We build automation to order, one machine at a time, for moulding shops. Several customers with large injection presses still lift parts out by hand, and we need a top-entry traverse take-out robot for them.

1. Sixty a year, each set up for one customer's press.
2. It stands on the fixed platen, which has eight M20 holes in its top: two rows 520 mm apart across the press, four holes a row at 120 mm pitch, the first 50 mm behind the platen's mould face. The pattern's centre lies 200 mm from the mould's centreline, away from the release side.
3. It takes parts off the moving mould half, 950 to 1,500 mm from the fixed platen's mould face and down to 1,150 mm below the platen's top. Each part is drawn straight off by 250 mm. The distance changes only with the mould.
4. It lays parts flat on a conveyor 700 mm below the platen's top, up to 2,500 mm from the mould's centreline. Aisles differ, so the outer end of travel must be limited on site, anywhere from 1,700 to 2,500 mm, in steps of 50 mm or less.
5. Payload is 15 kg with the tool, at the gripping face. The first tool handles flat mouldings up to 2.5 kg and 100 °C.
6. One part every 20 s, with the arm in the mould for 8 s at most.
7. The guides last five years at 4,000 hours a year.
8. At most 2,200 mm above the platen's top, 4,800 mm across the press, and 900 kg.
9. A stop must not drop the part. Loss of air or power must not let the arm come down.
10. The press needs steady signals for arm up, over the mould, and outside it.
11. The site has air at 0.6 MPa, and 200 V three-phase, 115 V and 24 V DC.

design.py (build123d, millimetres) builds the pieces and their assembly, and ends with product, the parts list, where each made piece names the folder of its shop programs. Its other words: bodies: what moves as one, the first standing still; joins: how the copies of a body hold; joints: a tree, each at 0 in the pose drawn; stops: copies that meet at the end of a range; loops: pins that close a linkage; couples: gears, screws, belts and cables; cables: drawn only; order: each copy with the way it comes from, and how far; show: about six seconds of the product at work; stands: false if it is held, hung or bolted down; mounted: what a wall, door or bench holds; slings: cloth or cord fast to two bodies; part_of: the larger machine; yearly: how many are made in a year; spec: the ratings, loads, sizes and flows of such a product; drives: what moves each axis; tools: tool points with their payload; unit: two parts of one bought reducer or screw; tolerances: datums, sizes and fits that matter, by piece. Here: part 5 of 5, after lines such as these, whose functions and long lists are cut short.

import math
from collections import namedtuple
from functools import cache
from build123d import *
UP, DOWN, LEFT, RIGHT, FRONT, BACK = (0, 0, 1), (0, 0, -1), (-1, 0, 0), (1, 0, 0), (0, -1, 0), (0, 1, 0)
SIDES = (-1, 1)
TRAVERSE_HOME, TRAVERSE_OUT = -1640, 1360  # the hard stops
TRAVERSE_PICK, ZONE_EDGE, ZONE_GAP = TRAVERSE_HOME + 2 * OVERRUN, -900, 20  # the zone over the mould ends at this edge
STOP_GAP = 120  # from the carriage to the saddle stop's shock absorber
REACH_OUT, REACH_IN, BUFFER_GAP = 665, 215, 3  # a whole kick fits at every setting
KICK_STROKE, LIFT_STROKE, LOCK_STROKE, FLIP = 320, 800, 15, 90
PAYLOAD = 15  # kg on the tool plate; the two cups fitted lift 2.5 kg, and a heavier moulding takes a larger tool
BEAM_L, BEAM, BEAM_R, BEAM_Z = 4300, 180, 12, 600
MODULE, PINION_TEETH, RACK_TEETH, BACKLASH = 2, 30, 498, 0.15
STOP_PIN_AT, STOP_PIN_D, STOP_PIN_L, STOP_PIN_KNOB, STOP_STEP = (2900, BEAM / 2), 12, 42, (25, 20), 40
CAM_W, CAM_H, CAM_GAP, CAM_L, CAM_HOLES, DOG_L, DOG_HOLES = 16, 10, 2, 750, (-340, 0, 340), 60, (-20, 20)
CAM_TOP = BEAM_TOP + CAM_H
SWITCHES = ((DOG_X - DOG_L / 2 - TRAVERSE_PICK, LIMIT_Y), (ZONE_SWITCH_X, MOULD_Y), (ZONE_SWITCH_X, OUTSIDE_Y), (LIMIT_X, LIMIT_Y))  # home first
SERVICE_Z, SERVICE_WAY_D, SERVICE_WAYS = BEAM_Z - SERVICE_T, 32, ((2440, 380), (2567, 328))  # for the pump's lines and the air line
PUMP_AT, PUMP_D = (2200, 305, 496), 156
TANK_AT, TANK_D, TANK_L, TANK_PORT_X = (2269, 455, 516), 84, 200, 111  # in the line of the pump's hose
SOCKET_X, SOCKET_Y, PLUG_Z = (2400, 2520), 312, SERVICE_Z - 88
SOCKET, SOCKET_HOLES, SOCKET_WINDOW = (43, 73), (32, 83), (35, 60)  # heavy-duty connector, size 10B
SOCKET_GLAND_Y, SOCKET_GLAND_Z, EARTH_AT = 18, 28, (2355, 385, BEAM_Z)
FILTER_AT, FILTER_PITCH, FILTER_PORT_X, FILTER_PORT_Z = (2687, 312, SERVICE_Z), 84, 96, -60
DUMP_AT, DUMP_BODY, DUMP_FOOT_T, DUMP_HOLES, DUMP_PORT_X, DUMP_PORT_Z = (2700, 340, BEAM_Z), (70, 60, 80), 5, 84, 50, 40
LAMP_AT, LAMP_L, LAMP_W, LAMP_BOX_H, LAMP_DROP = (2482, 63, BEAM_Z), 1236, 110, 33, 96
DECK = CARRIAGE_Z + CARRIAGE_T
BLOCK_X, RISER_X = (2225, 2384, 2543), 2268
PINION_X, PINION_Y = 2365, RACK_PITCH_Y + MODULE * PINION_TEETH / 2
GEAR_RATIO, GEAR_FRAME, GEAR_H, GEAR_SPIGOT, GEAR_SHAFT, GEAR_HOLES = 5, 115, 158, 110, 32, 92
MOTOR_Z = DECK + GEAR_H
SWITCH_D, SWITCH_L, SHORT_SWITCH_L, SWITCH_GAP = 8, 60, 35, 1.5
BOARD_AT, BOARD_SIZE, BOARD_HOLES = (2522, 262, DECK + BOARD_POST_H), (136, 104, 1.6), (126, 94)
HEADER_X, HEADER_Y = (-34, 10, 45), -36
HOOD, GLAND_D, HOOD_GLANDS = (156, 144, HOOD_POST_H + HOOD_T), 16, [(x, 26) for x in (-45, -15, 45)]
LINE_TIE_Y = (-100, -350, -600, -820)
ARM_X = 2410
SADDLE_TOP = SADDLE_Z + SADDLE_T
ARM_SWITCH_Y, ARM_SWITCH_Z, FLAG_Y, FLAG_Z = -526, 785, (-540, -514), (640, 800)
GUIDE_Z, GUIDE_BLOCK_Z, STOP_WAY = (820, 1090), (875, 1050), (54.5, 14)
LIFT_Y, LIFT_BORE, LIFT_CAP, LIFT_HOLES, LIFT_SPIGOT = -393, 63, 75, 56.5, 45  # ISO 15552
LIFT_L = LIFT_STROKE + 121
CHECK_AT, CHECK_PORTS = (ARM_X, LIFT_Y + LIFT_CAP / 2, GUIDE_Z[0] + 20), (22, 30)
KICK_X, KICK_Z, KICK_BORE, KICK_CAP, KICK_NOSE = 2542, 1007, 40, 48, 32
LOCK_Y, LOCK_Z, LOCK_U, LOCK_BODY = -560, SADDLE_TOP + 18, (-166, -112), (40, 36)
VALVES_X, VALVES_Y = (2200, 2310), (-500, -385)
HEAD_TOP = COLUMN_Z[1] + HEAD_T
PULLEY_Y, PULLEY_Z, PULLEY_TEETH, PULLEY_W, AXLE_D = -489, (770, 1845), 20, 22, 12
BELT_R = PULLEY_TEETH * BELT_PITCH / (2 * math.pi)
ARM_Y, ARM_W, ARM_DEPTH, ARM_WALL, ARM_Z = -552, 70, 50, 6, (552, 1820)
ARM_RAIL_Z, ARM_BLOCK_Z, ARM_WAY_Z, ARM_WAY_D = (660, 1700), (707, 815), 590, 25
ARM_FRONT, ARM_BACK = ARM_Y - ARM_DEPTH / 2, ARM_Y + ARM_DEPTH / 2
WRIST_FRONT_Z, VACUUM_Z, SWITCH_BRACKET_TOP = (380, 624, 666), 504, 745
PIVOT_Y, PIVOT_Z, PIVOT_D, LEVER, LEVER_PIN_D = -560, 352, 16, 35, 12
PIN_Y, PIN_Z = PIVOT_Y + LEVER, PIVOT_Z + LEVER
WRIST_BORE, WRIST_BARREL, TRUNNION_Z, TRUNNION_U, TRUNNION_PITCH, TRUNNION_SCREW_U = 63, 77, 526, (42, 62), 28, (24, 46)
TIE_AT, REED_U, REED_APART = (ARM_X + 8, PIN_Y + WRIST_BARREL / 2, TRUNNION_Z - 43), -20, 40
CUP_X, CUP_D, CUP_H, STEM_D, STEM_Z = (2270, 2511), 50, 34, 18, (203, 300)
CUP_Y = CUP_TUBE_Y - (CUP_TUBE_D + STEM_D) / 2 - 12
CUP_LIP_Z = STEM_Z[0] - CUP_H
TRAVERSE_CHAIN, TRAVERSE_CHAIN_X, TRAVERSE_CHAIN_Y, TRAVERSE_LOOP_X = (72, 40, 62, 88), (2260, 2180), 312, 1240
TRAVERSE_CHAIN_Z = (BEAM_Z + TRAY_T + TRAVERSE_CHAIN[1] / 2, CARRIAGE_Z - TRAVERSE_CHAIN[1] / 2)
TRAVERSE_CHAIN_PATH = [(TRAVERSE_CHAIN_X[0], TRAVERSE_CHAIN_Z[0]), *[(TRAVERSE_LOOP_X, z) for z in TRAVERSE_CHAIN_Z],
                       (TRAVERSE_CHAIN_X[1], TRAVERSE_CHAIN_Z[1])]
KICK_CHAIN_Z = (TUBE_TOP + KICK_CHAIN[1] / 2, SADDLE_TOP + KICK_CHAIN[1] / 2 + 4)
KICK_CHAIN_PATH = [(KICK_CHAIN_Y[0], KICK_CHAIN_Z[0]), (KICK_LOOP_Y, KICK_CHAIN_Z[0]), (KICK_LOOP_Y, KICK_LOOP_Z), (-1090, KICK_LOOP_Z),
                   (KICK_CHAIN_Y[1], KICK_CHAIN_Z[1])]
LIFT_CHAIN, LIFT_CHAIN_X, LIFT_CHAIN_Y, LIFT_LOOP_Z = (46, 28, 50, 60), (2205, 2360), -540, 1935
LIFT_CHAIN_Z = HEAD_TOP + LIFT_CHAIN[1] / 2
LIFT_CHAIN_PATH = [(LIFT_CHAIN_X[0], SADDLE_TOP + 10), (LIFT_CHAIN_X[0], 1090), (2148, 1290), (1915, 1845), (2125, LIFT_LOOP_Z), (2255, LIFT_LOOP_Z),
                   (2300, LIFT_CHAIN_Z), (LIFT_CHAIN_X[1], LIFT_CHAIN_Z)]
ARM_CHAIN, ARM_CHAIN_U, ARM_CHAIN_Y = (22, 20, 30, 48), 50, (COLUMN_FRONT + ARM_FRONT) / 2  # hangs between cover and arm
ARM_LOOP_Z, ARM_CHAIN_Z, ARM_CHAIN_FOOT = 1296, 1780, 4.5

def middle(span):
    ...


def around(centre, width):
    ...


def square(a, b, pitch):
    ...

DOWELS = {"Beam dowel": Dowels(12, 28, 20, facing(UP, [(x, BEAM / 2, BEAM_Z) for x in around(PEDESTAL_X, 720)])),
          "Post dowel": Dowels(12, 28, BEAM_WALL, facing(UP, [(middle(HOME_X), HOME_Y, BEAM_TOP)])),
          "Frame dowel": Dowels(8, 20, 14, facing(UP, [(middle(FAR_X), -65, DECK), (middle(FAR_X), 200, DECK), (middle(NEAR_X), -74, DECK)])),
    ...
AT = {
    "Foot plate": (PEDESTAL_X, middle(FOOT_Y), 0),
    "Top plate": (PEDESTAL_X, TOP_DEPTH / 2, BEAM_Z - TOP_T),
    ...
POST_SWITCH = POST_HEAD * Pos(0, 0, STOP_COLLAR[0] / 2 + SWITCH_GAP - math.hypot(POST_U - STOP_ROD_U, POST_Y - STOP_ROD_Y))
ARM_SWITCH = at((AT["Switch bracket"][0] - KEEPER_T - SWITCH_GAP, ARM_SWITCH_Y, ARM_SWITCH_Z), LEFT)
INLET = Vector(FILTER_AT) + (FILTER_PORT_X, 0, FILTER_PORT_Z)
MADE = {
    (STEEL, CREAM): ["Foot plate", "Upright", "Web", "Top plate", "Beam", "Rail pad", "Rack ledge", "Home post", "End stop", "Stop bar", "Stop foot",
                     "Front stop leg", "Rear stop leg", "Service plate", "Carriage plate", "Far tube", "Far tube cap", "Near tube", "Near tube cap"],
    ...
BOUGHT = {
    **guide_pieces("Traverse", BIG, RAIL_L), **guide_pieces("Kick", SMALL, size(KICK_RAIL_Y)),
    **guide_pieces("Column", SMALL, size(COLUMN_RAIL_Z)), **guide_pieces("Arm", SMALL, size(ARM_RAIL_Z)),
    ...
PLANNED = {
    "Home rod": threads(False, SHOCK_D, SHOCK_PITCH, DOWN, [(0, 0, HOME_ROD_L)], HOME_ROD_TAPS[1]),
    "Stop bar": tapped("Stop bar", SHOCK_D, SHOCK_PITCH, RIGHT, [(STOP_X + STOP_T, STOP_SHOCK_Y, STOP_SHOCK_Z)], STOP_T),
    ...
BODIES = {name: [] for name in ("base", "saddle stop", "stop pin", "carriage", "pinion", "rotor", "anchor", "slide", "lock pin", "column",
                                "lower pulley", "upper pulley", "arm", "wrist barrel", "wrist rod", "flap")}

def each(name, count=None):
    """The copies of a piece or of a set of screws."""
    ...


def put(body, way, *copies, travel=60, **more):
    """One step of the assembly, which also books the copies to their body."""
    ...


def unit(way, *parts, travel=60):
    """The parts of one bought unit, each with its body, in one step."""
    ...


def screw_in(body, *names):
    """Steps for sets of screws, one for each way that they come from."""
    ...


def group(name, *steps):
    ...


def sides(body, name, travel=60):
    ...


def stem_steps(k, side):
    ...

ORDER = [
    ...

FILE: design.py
    put("arm", DOWN, "Arm plug", travel=90), *screw_in("arm", "Plug screw"), put("arm", BACK, "Arm bushing", travel=15),
    put("arm", DOWN, "@wrist cylinder", travel=130), *screw_in("arm", "Wrist front screw"),
    # The knuckles hang on both pins before the tool plate ties them together, and the sides stand on their dowels before they are screwed
    put("flap", RIGHT, "Lever pin", travel=140), put("flap", BACK, *each("Pin clip", 2)),
    *[step for k, s in enumerate(SIDES, 1) for step in (
        group(f"knuckle {k}", put("flap", None, f"Knuckle-{k}"), put("flap", (s, 0, 0), f"Pivot bush-{k}", travel=20)),
        put("flap", (s, 0, 0), f"@knuckle {k}"))],
    *sides("arm", "Wrist spacer"), *sides("arm", "Wrist side"), put("arm", RIGHT, "Pivot shaft", travel=170),
    put("arm", FRONT, "Switch bracket", travel=100), *screw_in("arm", "Wrist side screw"), put("arm", LEFT, "Vacuum switch"),
    *sides("arm", "Keeper plate"), *screw_in("arm", "Vacuum switch screw", "Keeper screw", "Pivot screw"),
    group("flap", put("flap", None, "Tool plate"), put("flap", UP, *each("Stop lug", 2)), put("flap", DOWN, "Tube holder"),
          *screw_in("flap", "Lug screw", "Holder screw")),
    put("flap", DOWN, "@flap", travel=100), *screw_in("flap", "Knuckle screw"),
    group("tool", put("flap", None, "Spine tube"), put("flap", BACK, "Spare tube clamp", travel=120), put("flap", RIGHT, "Pinch screw-3"),
          put("flap", RIGHT, "Spare tube", travel=260), put("flap", FRONT, "Pinch screw-4"),
          put("flap", FRONT, "Cup tube clamp", travel=140), put("flap", RIGHT, "Pinch screw-1"),
          put("flap", RIGHT, "Cup tube", travel=260), put("flap", FRONT, "Pinch screw-2"), *stem_steps(1, LEFT)),
    put("flap", BACK, "@tool", travel=90), *screw_in("flap", "Holder pinch screw"), *stem_steps(2, RIGHT),
    put("flap", UP, "Tee", "Cup elbow", travel=8),
    *[unit(DOWN, ("flap", f"Cup fitting-{k}"), ("flap", f"Cup-{k}")) for k in (1, 2)],
]


def slide(name, on, moves, point, axis, span=None, **more):
    return {"name": name, "type": "slide", "on": on, "moves": moves, "at": list(point), "axis": list(axis), **({"range": list(span)} if span else {}),
            **more}


def hinge(name, on, moves, point, axis, span=None, **more):
    return {**slide(name, on, moves, point, axis, span, **more), "type": "hinge"}


def stop(joint, value, a, b):
    return {"joint": joint, "at": value, "between": [a, b]}


def lead(d, finish, *route, bend=4):
    """A cable or tube round the corners of a route. A body's name holds for the corners after it; bend is in diameters."""
    corners, body = [], None
    for item in route:
        if isinstance(item, str):
            body = item
        else:
            corners.append((body, Vector(item)))
    through = []
    for k, ((first, a), (second, b)) in enumerate(zip(corners, corners[1:])):
        way, cut = (b - a).normalized(), min(bend * d, (b - a).length / (1 if k in (0, len(corners) - 2) else 2))
        spots = [(first, a + way * cut * (k > 0)), (second, b - way * cut * (k < len(corners) - 2))]
        through += [[on, [round(v, 1) for v in p], [round(v, 3) for v in way]] for on, p in spots[:1 + ((spots[1][1] - spots[0][1]).length > 1)]]
    return {"d": d, "finish": finish, "through": through}


def in_chain(path, axis, lane, fixed, moving):
    """A lane of a cable chain, from its fixed to its moving end."""
    points = [(a, lane, z) if axis == "y" else (lane, a, z + 2) for a, z in path]
    return [fixed, *points[:2], moving, *points[2:]]


def by_traverse(k):
    """From the tray through the traverse chain, and up through the carriage."""
    lane = TRAVERSE_CHAIN_Y + (-25, -12, -1, 12, 26)[k]
    return [(TRAVERSE_CHAIN_X[0] + 70, lane, TRAVERSE_CHAIN_Z[0]), *in_chain(TRAVERSE_CHAIN_PATH, "y", lane, "base", "carriage"),
            (RISER_X, lane, TRAVERSE_CHAIN_Z[1]),
            (RISER_X, lane, DECK + 70 + 35 * k)]


def by_kick(lane):
    return [(lane, -20, KICK_CHAIN_Z[0]), *in_chain(KICK_CHAIN_PATH[:-1], "x", lane, "carriage", "slide"), (lane, -640, KICK_CHAIN_Z[1] + 8)]


def by_lift(k):
    """Up the lift chain, over the head's front edge, through the arm chain, and down the arm. Each is tied to the chains' brackets."""
    lane, x, (across, up) = LIFT_CHAIN_Y + 8 * k - 12, ARM_X + 12 * k - 18, square(ARM_X, ARM_WAY_Z, 9)[k]
    out, y = square(0, ARM_CHAIN_Y, 6.4)[k]
    down, rise, loop, over = ARM_X + ARM_CHAIN_U + out, ARM_X - ARM_CHAIN_U - out, ARM_LOOP_Z - out, ARM_Z[1] + 45
    return [*in_chain(LIFT_CHAIN_PATH[2:-1], "y", lane, "slide", "column"), (ARM_X - 10, lane, LIFT_CHAIN_Z + 2), (down, y, HEAD_TOP + 33 + out),
            (down, y, loop), "arm", (rise, y, loop), (rise, y, over), (x, ARM_Y, over),
            (x, ARM_Y, ARM_WAY_Z + 110), (across, ARM_Y - 6, up + 50), (across, ARM_Y - 6, up), (across, ARM_BACK + 25, up)]


def valve(k, x):
    """A port on top of the manifold, and the way up from it."""
    y = middle(VALVES_Y) + 17 * (k - 2)
    return [(x, y, SADDLE_TOP + 54), (x, y, SADDLE_TOP + 110)]


def from_socket(k, side):
    return [(SOCKET_X[k], SOCKET_Y + side * SOCKET_GLAND_Y, SERVICE_Z + z) for z in (SOCKET_GLAND_Z, 90)]


def to_gland(k, dx=0, dz=0):
    x, z = BOARD_AT[0] + HOOD_GLANDS[k][0] + dx, DECK + HOOD_GLANDS[k][1] + dz
    return [(x, 130, z), *[(x, BOARD_AT[1] - HOOD[1] / 2 + inside, z) for inside in (0, 22)],
            Vector(BOARD_AT) + (HEADER_X[k] + 3 * dx, HEADER_Y + 2 * dz, 15)]


def from_switch(k, *route):
    """The cable of a switch on the carriage; the four share one gland."""
    dx, dz = square(0, 0, 3.8)[k]
    x, y, top = *SWITCHES[k], CAM_TOP + CAM_GAP + SWITCH_L + 6
    return lead(3.5, GREY, "carriage", (x, y, top), (x, y, top + 20 + dz), *route, (2567 + dx, 95 - dx, top + 18 + dz), *to_gland(2, dx, dz))


BLACK, GREY, BLUE, CLEAR_TUBE = "#1f2126 rubber", "#8b8d8c rubber", "#2f56a8 plastic", "#c9cbc6 plastic"
TEE_Z, HANGS = STEM_Z[1] + 14, 100
WRIST_PORT_Y, CHECK_Y = PIN_Y + WRIST_BARREL / 2 + 20, [CHECK_AT[1] + out for out in CHECK_PORTS]

# Electrics. The cabinet with the PLC, servo drive, fuses, pendant and stop button stands beside the press and is left out.
#   200 V 3 ph, 5 A, 15 A peak  servo drive -> power socket -> motor cable 4 x 1.5 mm2 with earth -> traverse motor
#   24 V, 0.5 A                 the drive's brake output -> power socket -> 2 x 0.75 mm2 in the motor cable -> brake
#   5 V, 0.2 A                  the drive's encoder input -> signal socket -> screened encoder cable
#   115 V, 4 A                  6 A fuse and contactor -> power socket -> pump cord 3 x 1 mm2 with earth
#   115 V, 0.8 A                the lamp's own cord with earth, from a fused outlet of the press
#   earth                       power socket -> green-yellow wire 2.5 mm2 -> lug on a bare spot of the service plate
#   24 V, 0.4 A                 cabinet supply and PLC lines -> signal socket -> pressure switch, and control cable 30 x 0.25 mm2 -> IO board
#                               IO board (fuse, eight coil drivers) -> four proximity switches: home, mould zone, outside zone, limit
#                               IO board -> slide cable 25 x 0.25 mm2 -> the manifold's vacuum valve and its terminals
#                               manifold -> arm clear and drop height switches, two reed switches each of lift, kick and lock,
#                               and the wrist cable: two reed switches, vacuum switch, tool plug
#   24 V, 0.2 A                 stop channel 1 -> control cable -> second fuse -> slide cable -> lock valve, and two coils each of lift, kick and wrist
#   24 V, 0.1 A                 stop channel 2 -> power socket -> dump valve
#   The power socket uses 9 of its 10 contacts, the signal socket 40 of 42.
#   The stop button and the gate of the fence round the robot are shared with the press. Either channel drops the drive's contactor, which sets
#   the brake. The 5/3 valves shut, the dump valve vents the manifold, and the vacuum stays on. The check valve, piloted by the lock's air,
#   holds the column where it is, and the lock pin springs under a raised one. To go down: raise, unlock, see the pin back, lower.
#   The arm may go down, and the press may close, only on steady signals: a zone's cam, and the flag on the arm itself.
#   The limit switch opens on the home dog and on the saddle stop's keel, wherever that is set, and stops the drive.
#   Air, 6 bar: red hose -> filter unit -> dump valve -> manifold -> cylinders. Vacuum: pump -> tank -> manifold -> vacuum switch -> cups.
#   The vacuum valve passes at rest, and takes current and air only to let the part go.
CABLES = [
    # from the press and the cabinet
    lead(28, BLACK, "base", (SOCKET_X[0], SOCKET_Y, PLUG_Z), (SOCKET_X[0], SOCKET_Y, 400), (2125, 326, 375), (1879, 326, 232), (1640, 326, 160),
         (1400, 326, 20), bend=HANGS),
    lead(28, BLACK, "base", (SOCKET_X[1], SOCKET_Y, PLUG_Z), (SOCKET_X[1], SOCKET_Y, 370), (2125, 292, 345), (1879, 292, 210), (1640, 292, 140),
         (1400, 292, 20), bend=HANGS),
    lead(16, "#8e2229 rubber", "base", INLET + (80, 52, 0), INLET + (80, 120, 0), (2385, 440, 580), (1745, 416, 625), (1110, 380, 600),
         (1021, 380, 261), (1000, 380, 20), bend=8),
    lead(9, "#d9d6c8 rubber", "base", (LAMP_AT[0] - LAMP_L / 2, LAMP_AT[1] + 30, BEAM_Z - 16), (1765, 110, BEAM_Z - 16), (1825, 130, 311),
         (1876, 130, 100), (1890, 130, 10), bend=6),
    # on the service plate, and to the carriage
    lead(4, "#7fa832 rubber", "base", (SOCKET_X[0], SOCKET_Y + SOCKET_WINDOW[1] / 2 - 1, BEAM_Z + 6), (SOCKET_X[0], EARTH_AT[1], BEAM_Z + 4),
         Vector(EARTH_AT) + (18, 0, 3)),
    lead(8, BLACK, "base", *from_socket(0, 1), (2436, 386, 690), (2436, 386, 516), (PUMP_AT[0] + 30, 392, 516)),
    lead(12, BLACK, "base", *from_socket(0, -1), (2362, 282, 690), *by_traverse(0), (2300, 390, 1000), (PINION_X, 390, MOTOR_Z + 110),
         (PINION_X, PINION_Y + 85, MOTOR_Z + 110), bend=6),
    lead(8, BLACK, "base", *from_socket(1, -1), (2470, 280, 700), (2390, 280, 640), *by_traverse(1), (2300, 410, 1040),
         (PINION_X, 410, MOTOR_Z + 150), (PINION_X, PINION_Y + 85, MOTOR_Z + 150), bend=9),
    lead(9, GREY, "base", *from_socket(1, 1), (2470, 306, 720), (2385, 306, 640), *by_traverse(2), (RISER_X, 150, 982), (2400, 20, 960),
         (2477, 40, 925), *to_gland(0), bend=8),
    *[lead(4, GREY, "base", *from_socket(k, 0), (2600, 365 - 10 * k, 705), *[Vector(DUMP_AT) + (x, 0, DUMP_BODY[2] + up) for up in (25 + 8 * k, 0)])
      for k, x in enumerate(around(0, 36))],
    lead(12, BLUE, "base", Vector(FILTER_AT) + (-FILTER_PORT_X, 0, FILTER_PORT_Z), (2548, SOCKET_Y, 534),
         *[Vector(DUMP_AT) + (-DUMP_PORT_X - out, 0, DUMP_PORT_Z) for out in (75, 0)]),
    lead(12, BLUE, "base", *[Vector(DUMP_AT) + (DUMP_PORT_X + out, 0, DUMP_PORT_Z) for out in (0, 55)], (2805, 410, 720), (2560, 400, 735),
         (2480, 345, 730), (2400, 345, 640), *by_traverse(3), (2204, 200, 1017), (2204, 80, KICK_CHAIN_Z[0]), *by_kick(2204), (2252, -590, 1055),
         *[(middle(VALVES_X), VALVES_Y[0] + 7, SADDLE_TOP + up) for up in (90, 20)], bend=6),
    lead(10, CLEAR_TUBE, "base", (PUMP_AT[0] - 112, PUMP_AT[1] + 90, 516), (2088, 455, 516), (TANK_AT[0] - TANK_PORT_X, 455, 516), bend=7),
    lead(10, CLEAR_TUBE, "base", (TANK_AT[0] + TANK_PORT_X, 455, 516), (2450, 455, 516), (2446, 376, 540), (2446, 376, 650),
         (2390, 360, 660),
         *by_traverse(4), (2228, 200, 1052), (2228, 80, KICK_CHAIN_Z[0]), *by_kick(2228), (2236, -590, 1085), (2245, -500, 1140),
         *valve(2, 2250)[::-1], bend=7),
    from_switch(0), from_switch(1, (2450, 102, 880)), from_switch(2, (2450, 78, 876)),
    from_switch(3, (2655, 60, 880), (2655, 15, 858), (2615, 20, 858), (2572, 45, 878)),
    # to the slide, and on it
    lead(9, GREY, "carriage", *to_gland(1)[::-1], (2497, 45, 935), (2400, 0, 990), (2216, 30, 990), *by_kick(2216), (2234, -580, 1040),
         (2232, -530, 1026), (2232, VALVES_Y[0] + 15.5, 1022), bend=7),
    lead(12, BLACK, "slide", *valve(3, 2295), (2340, -335, 1100), (ARM_X, CHECK_Y[0], 1070), (ARM_X, CHECK_Y[0], CHECK_AT[2] + 26)),
    lead(4, BLUE, "slide", *valve(0, 2270), (2310, -360, 1150), (2345, -290, 1130), *[(ARM_X - u, CHECK_Y[1], CHECK_AT[2]) for u in (60, 22)]),
    lead(10, CLEAR_TUBE, "slide", *valve(3, 2270), (2300, -400, 1160), (ARM_X, -335, 1220), (ARM_X, -335, 1500),
         (ARM_X, -342, GUIDE_Z[0] + LIFT_L - 29)),
    lead(8, CLEAR_TUBE, "slide", *valve(4, 2245), (2300, -320, 1110), (2500, -320, 1100), (KICK_X, -411, 1095), (KICK_X, -411, KICK_Z + 44)),
    lead(8, CLEAR_TUBE, "slide", *valve(4, 2220), (2290, -305, 1120), (2515, -305, 1085), (2562, -400, 1046), (2562, -680, 1046),
         (KICK_X, -745, 1046), (KICK_X, -782, 1046)),
    lead(4, BLUE, "slide", *valve(0, 2290), (2280, LOCK_Y, 1092), (2280, LOCK_Y, LOCK_Z + 18)),
    *[lead(3, GREY, "slide", (ARM_X - 19, LIFT_Y + 40, z), (ARM_X - 19, LIFT_Y + 56 + k, z), (ARM_X - 50, LIFT_Y + 56 + k, 1010 + 2 * k),
           (2280 - 2 * k, -350, 1010), (2280 - 2 * k, -400.5, 1010))
      for k, z in ((0, GUIDE_Z[0] + 83), (5, GUIDE_Z[0] + LIFT_L - 77))],
    *[lead(3, GREY, "slide", (KICK_X, y, KICK_Z + 30), (KICK_X, y, 1058), (2527 - k, -430, 1058), (2527 - k, -370, 1058), (2500, -326 + k, 1050),
           (2250 - 2 * k, -326 + k, 1020), (2250 - 2 * k, -400.5, 1020))
      for k, y in ((0, -454), (4, -747))],
    *[lead(3, GREY, "slide", (x, LOCK_Y + LOCK_BODY[0] / 2 + 4, LOCK_Z + z), (x + 2, VALVES_Y[0] + 15.5, 1022)) for x, z in ((2282, 8), (2267, -8))],
    lead(4, GREY, "slide", *[(ARM_SWITCH * Pos(0, 0, SHORT_SWITCH_L + out)).position for out in (6, 28)], (2262, -440, ARM_SWITCH_Z),
         (2301, -360, 800), (2301, -360, 1016), (2295, -400.5, 1016)),
    lead(4, GREY, "slide", *[(POST_SWITCH * Pos(0, 0, SHORT_SWITCH_L + out)).position for out in (6, 28)], (2535, -400, 1190), (2516, -408, 1160),
         (2516, -408, 1090), (2490, -312, 1060),
         (2225, -312, 1020), (2225, -400.5, 1020)),
    # to the wrist, where the spare length hangs in loops
    lead(6, BLUE, "slide", *valve(2, 2215), (LIFT_CHAIN_X[0], -552, 1140), *by_lift(0), (2330, -490, 610), (2272, -520, 630), (2272, -553, 620),
         (2272, -553, VACUUM_Z + 72), bend=9),
    lead(6, CLEAR_TUBE, "slide", *valve(1, 2235), (LIFT_CHAIN_X[0], -544, 1130), *by_lift(1), (2460, -450, 600), (2470, -420, 520), "wrist barrel",
         (ARM_X, -423, TRUNNION_Z - 88), (ARM_X, WRIST_PORT_Y, TRUNNION_Z - 88), bend=9),
    lead(6, CLEAR_TUBE, "slide", *valve(1, 2215), (LIFT_CHAIN_X[0], -536, 1120), *by_lift(2), (2470, -470, 590), (2470, -440, 545), "wrist barrel",
         (ARM_X, -428, TRUNNION_Z + 2), (ARM_X, WRIST_PORT_Y, TRUNNION_Z + 2), bend=9),
    lead(6, GREY, "slide", *valve(0, 2215), (LIFT_CHAIN_X[0], -528, 1110), *by_lift(3), (2500, -480, 630), (2520, -440, 580), (2490, -450, 520),
         (2450, -470, 560), (2490, -460, 600), (2500, -425, 540),
         (2470, -432, 470), bend=9),
    lead(24, BLACK, "arm", (2470, -432, 470), (2462, -437, 404)),
    *[lead(3, GREY, "arm", (2470, -432, 472), (2478, -465, TIE_AT[2] + 4 * s), "wrist barrel", *[Vector(TIE_AT) + (u, 8, 1.6 * s) for u in (40, -16)],
           (ARM_X + REED_U, TIE_AT[1] + 5.5, TIE_AT[2] + s * REED_APART / 2)) for s in SIDES],
    lead(4, "#d8cf8e rubber", "arm", (2470, -432, 472), (2520, -402, 555), (2530, -380, 630), (2520, -440, 650), (2500, -490, 610), (2400, -480, 570),
         (2300, -490, VACUUM_Z), (2290, -530, VACUUM_Z), bend=HANGS),
    # on the tool
    lead(6, BLUE, "arm", (2282, -553, VACUUM_Z - 54), (2282, -553, 410), (2330, -470, 400), (2470, -465, 400), (2540, -490, 440), (2570, -585, 405),
         "flap", (2545, -580, 325), (CUP_X[1], -565, TEE_Z), (CUP_X[1], CUP_Y - 21, TEE_Z), bend=HANGS),
    lead(6, BLUE, "flap", (CUP_X[1], CUP_Y + 21, TEE_Z), (CUP_X[1], -455, TEE_Z), (2490, -408, 225), (2420, -403, 160), (2335, -408, 165),
         (2308, -402, 240), (2320, -400, 305),
         (CUP_X[0], -450, TEE_Z), (CUP_X[0], CUP_Y + 21, TEE_Z), bend=HANGS),
]
PULLEY_TURN = math.degrees(1 / BELT_R)  # degrees a millimetre of belt
product = {
    "name": "Traverse take-out robot for an injection moulding press",
    "yearly": 60,
    "pieces": {**{name: {"folder": name.lower().replace(" ", "_"), "material": material, "finish": finish,
                         **({"threads": PLANNED[name]} if name in PLANNED else {})}
                  for (material, finish), names in MADE.items() for name in names}, **BOUGHT},
    "bodies": BODIES,
    "joins": [
        # MIG fillet welds
        *[[a, b, "weld"] for a in (*each("Upright", 2), "Web-1") for b in ("Foot plate-1", "Top plate-1")],
        *[["Web-1", u, "weld"] for u in each("Upright", 2)],
        ["Rack ledge-1", "Beam-1", "weld"], ["Stop foot-1", "Stop bar-1", "weld"], ["Far tube cap-1", "Far tube-1", "weld"],
        ["Near tube cap-1", "Near tube-1", "weld"], *[[pad, "Beam-1", "weld"] for pad in each("Rail pad", 2)],
        *[[f"Trunnion bush-{k}", f"Trunnion bracket-{k}", "press"] for k in (1, 2)], *[[f"Pivot bush-{k}", f"Knuckle-{k}", "press"] for k in (1, 2)],
        *[[f"Bearing outer ring-{k}", f"Pulley-{(k + 1) // 2}", "press"] for k in (1, 2, 3, 4)],
        *[[dowel, seat, "press"] for name, seat in (("Beam dowel", "Top plate-1"), ("Post dowel", "Home post-1"), ("Frame dowel", "Carriage plate-1"),
                                                    ("Reach pin", "Anchor-1"), ("Cheek dowel", "Guide plate-1"), ("Bracket dowel", "Column head-1"),
                                                    ("Catch dowel", "Side plate-1"), ("Wrist dowel", "Wrist tie-1"))
          for dowel in each(name, len(DOWELS[name].places))],
        ["Lock bush-1", "Lock guide-1", "press"],
        *[[bushing, "Service plate-1", "snap"] for bushing in each("Snap bushing", 2)], ["Arm bushing-1", "Arm tube-1", "snap"],
        ["Edge guard-1", "Arm tube-1", "clamp"],
        *[[tie, "Far tube-1", "glue"] for tie in each("Line tie", len(LINE_TIE_Y))],
        ["Tie mount-1", "Wrist cylinder-1", "glue"], ["Gearbox input-1", "Servo rotor-1", "clamp"],
        *[[a, b, "clamp"] for a, b in (("Tube holder-1", "Spine tube-1"), ("Cup tube clamp-1", "Spine tube-1"), ("Cup tube clamp-1", "Cup tube-1"),
                                       ("Spare tube clamp-1", "Spine tube-1"), ("Spare tube clamp-1", "Spare tube-1"))],
        *[[f"Stem clamp-{k}", b, "clamp"] for k in (1, 2) for b in ("Cup tube-1", f"Cup stem-{k}")],
    ],
    "joints": [
        # The saddle stop is set in the steps of the pin's holes, and finely by its shock absorber's thread; its screws take up the play
        slide("stop setting", "base", "saddle stop", AT["Stop bar"], RIGHT, (-STOP_GAP, TRAVERSE_OUT - STOP_GAP), holds_by=["Stop pin-1", "Beam-1"]),
        slide("stop pin", "saddle stop", "stop pin", AT["Stop pin"], UP, (0, STOP_PIN_L + 5), loose=True),
        slide("traverse", "base", "carriage", AT["Carriage plate"], RIGHT, (TRAVERSE_HOME, TRAVERSE_OUT),
              after={"stop setting": TRAVERSE_OUT - STOP_GAP}),
        hinge("pinion", "carriage", "pinion", AT["Gearbox case"], UP),
        hinge("rotor", "carriage", "rotor", AT["Servo stator"], UP),
        slide("reach setting", "carriage", "anchor", AT["Anchor"], FRONT, (-REACH_IN, REACH_OUT), holds_by=["Anchor jaw-1", "Kick rail-2"]),
        slide("kick", "anchor", "slide", AT["Kick mount"], FRONT, (0, KICK_STROKE)),
        slide("lock", "slide", "lock pin", AT["Lock cylinder"], LEFT, (0, LOCK_STROKE)),
        slide("lift", "slide", "column", AT["Lift cylinder"], DOWN, (0, LIFT_STROKE), after={"lock": LOCK_STROKE}),
        slide("telescope", "column", "arm", AT["Arm tube"], DOWN, (0, LIFT_STROKE)),
        *[hinge(name, "column", name, (ARM_X, PULLEY_Y, z), RIGHT) for name, z in zip(("lower pulley", "upper pulley"), PULLEY_Z)],
        hinge("wrist", "arm", "flap", (ARM_X, PIVOT_Y, PIVOT_Z), LEFT, (0, FLIP)),
        hinge("wrist trunnion", "arm", "wrist barrel", (ARM_X, PIN_Y, TRUNNION_Z), RIGHT),
        slide("wrist stroke", "wrist barrel", "wrist rod", (ARM_X, PIN_Y, TRUNNION_Z), DOWN, (0, 2 * LEVER)),
    ],
    "loops": [{"between": ["wrist rod", "flap"], "at": [ARM_X, PIN_Y, PIN_Z], "axis": list(RIGHT)}],
    "couples": [
        {"follows": "pinion", "drive": "traverse", "ratio": -math.degrees(2 / (MODULE * PINION_TEETH)), "between": ["Pinion-1", "Rack-1"]},
        {"follows": "rotor", "drive": "pinion", "ratio": GEAR_RATIO, "between": ["Gearbox input-1", "Gearbox output-1"], "unit": True},
        {"follows": "telescope", "drive": "lift", "ratio": 1, "between": ["Arm belt clamp-1", "Slide belt clamp-1"], "belt": "Lift belt-1"},
        {"follows": "lower pulley", "drive": "lift", "ratio": PULLEY_TURN, "between": ["Pulley-1", "Slide belt clamp-1"], "belt": "Lift belt-1"},
        {"follows": "upper pulley", "drive": "lower pulley", "between": ["Pulley-2", "Pulley-1"], "belt": "Lift belt-1"},
    ],
    "stops": [
        stop("stop setting", -STOP_GAP, "Shock absorber-2", "Carriage plate-1"),
        stop("stop setting", TRAVERSE_OUT - STOP_GAP, "Stop foot-1", "End stop-1"),
        stop("traverse", TRAVERSE_HOME, "Carriage plate-1", "Shock absorber-1"),
        stop("traverse", TRAVERSE_OUT, "Carriage plate-1", "Shock absorber-2"),
        stop("reach setting", -REACH_IN, "Anchor-1", "Anchor stop-1"), stop("reach setting", REACH_OUT, "Reach pin-1", "Near tube-1"),
        stop("kick", 0, "Near saddle-1", "Stop bolt-1"), stop("kick", KICK_STROKE, "Kick cylinder-1", "Kick piston-1"),
        stop("lock", 0, "Lock pin-1", "Lock cylinder-1"), stop("lock", LOCK_STROKE, "Lock pin-1", "Lock cylinder-1"),
        stop("lift", 0, "Rod plate-1", "Shock absorber-4"), stop("lift", LIFT_STROKE, "Stop rod-1", "Shock absorber-3"),
        stop("wrist", 0, "Stop lug-2", "Wrist side-2"), stop("wrist", FLIP, "Wrist piston-1", "Wrist cylinder-1"),
    ],
    "slings": [["Traverse chain-1", "base", "carriage"], ["Kick chain-1", "carriage", "slide"], ["Lift chain-1", "slide", "column"],
               ["Arm chain-1", "column", "arm"]],
    "drives": [
        {"joint": "traverse", "by": ["Servo stator-1", "Servo rotor-1"], "rated": 750, "peak": 2250, "speed": 760, "brake": True},
        # The kick comes back at this speed onto its shock absorber; it goes out, throttled to 300, onto the cylinder's cushion
        {"joint": "kick", "by": ["Kick cylinder-1", "Kick piston-1"], "rated": 630, "peak": 750, "speed": 500},
        {"joint": "lift", "by": ["Lift cylinder-1", "Lift piston-1"], "rated": 1680, "peak": 1680, "speed": 500},
        {"joint": "wrist", "by": ["Wrist cylinder-1", "Wrist piston-1"], "rated": 59, "peak": 65, "speed": 90},
        {"joint": "lock", "by": ["Lock cylinder-1", "Lock pin-1"], "rated": 100, "peak": 100, "speed": 150},
    ],
    "tools": [{"on": "Tool plate-1", "at": [ARM_X, CUP_Y, CUP_LIP_Z], "payload_kg": PAYLOAD}],
    "cables": CABLES,
    "order": ORDER,
    "show": [
        {"move": {"traverse": TRAVERSE_PICK, "wrist": FLIP, "lock": LOCK_STROKE}, "seconds": 1.7},
        {"move": {"lift": LIFT_STROKE}, "seconds": 1.2},
        {"move": {"kick": KICK_STROKE}, "seconds": 0.6},
        {"move": {"kick": 0}, "seconds": 0.6},
        {"move": {"lift": 0}, "seconds": 1.2},
        {"move": {"traverse": 0, "wrist": 0}, "seconds": 1.7},
        {"move": {"lift": 500}, "seconds": 0.9},
        {"move": {"lift": 0}, "seconds": 0.9},
    ],
    # Each pair is screwed together on the bench before painting, its two dowel holes are reamed through both, and it is kept as a set
    "tolerances": {"together": [["Guide plate", "Near cheek"], ["Guide plate", "Far cheek"], ["Column head", "Stop bracket"]]},
    "stands": False,
    "mounted": ["Foot plate-1"],
    "part_of": "injection moulding machine",
    "spec": {"grams": 780000,
             "loads": [{"on": "Tool plate-1", "newtons": 10 * PAYLOAD, "way": list(DOWN)}]},
}
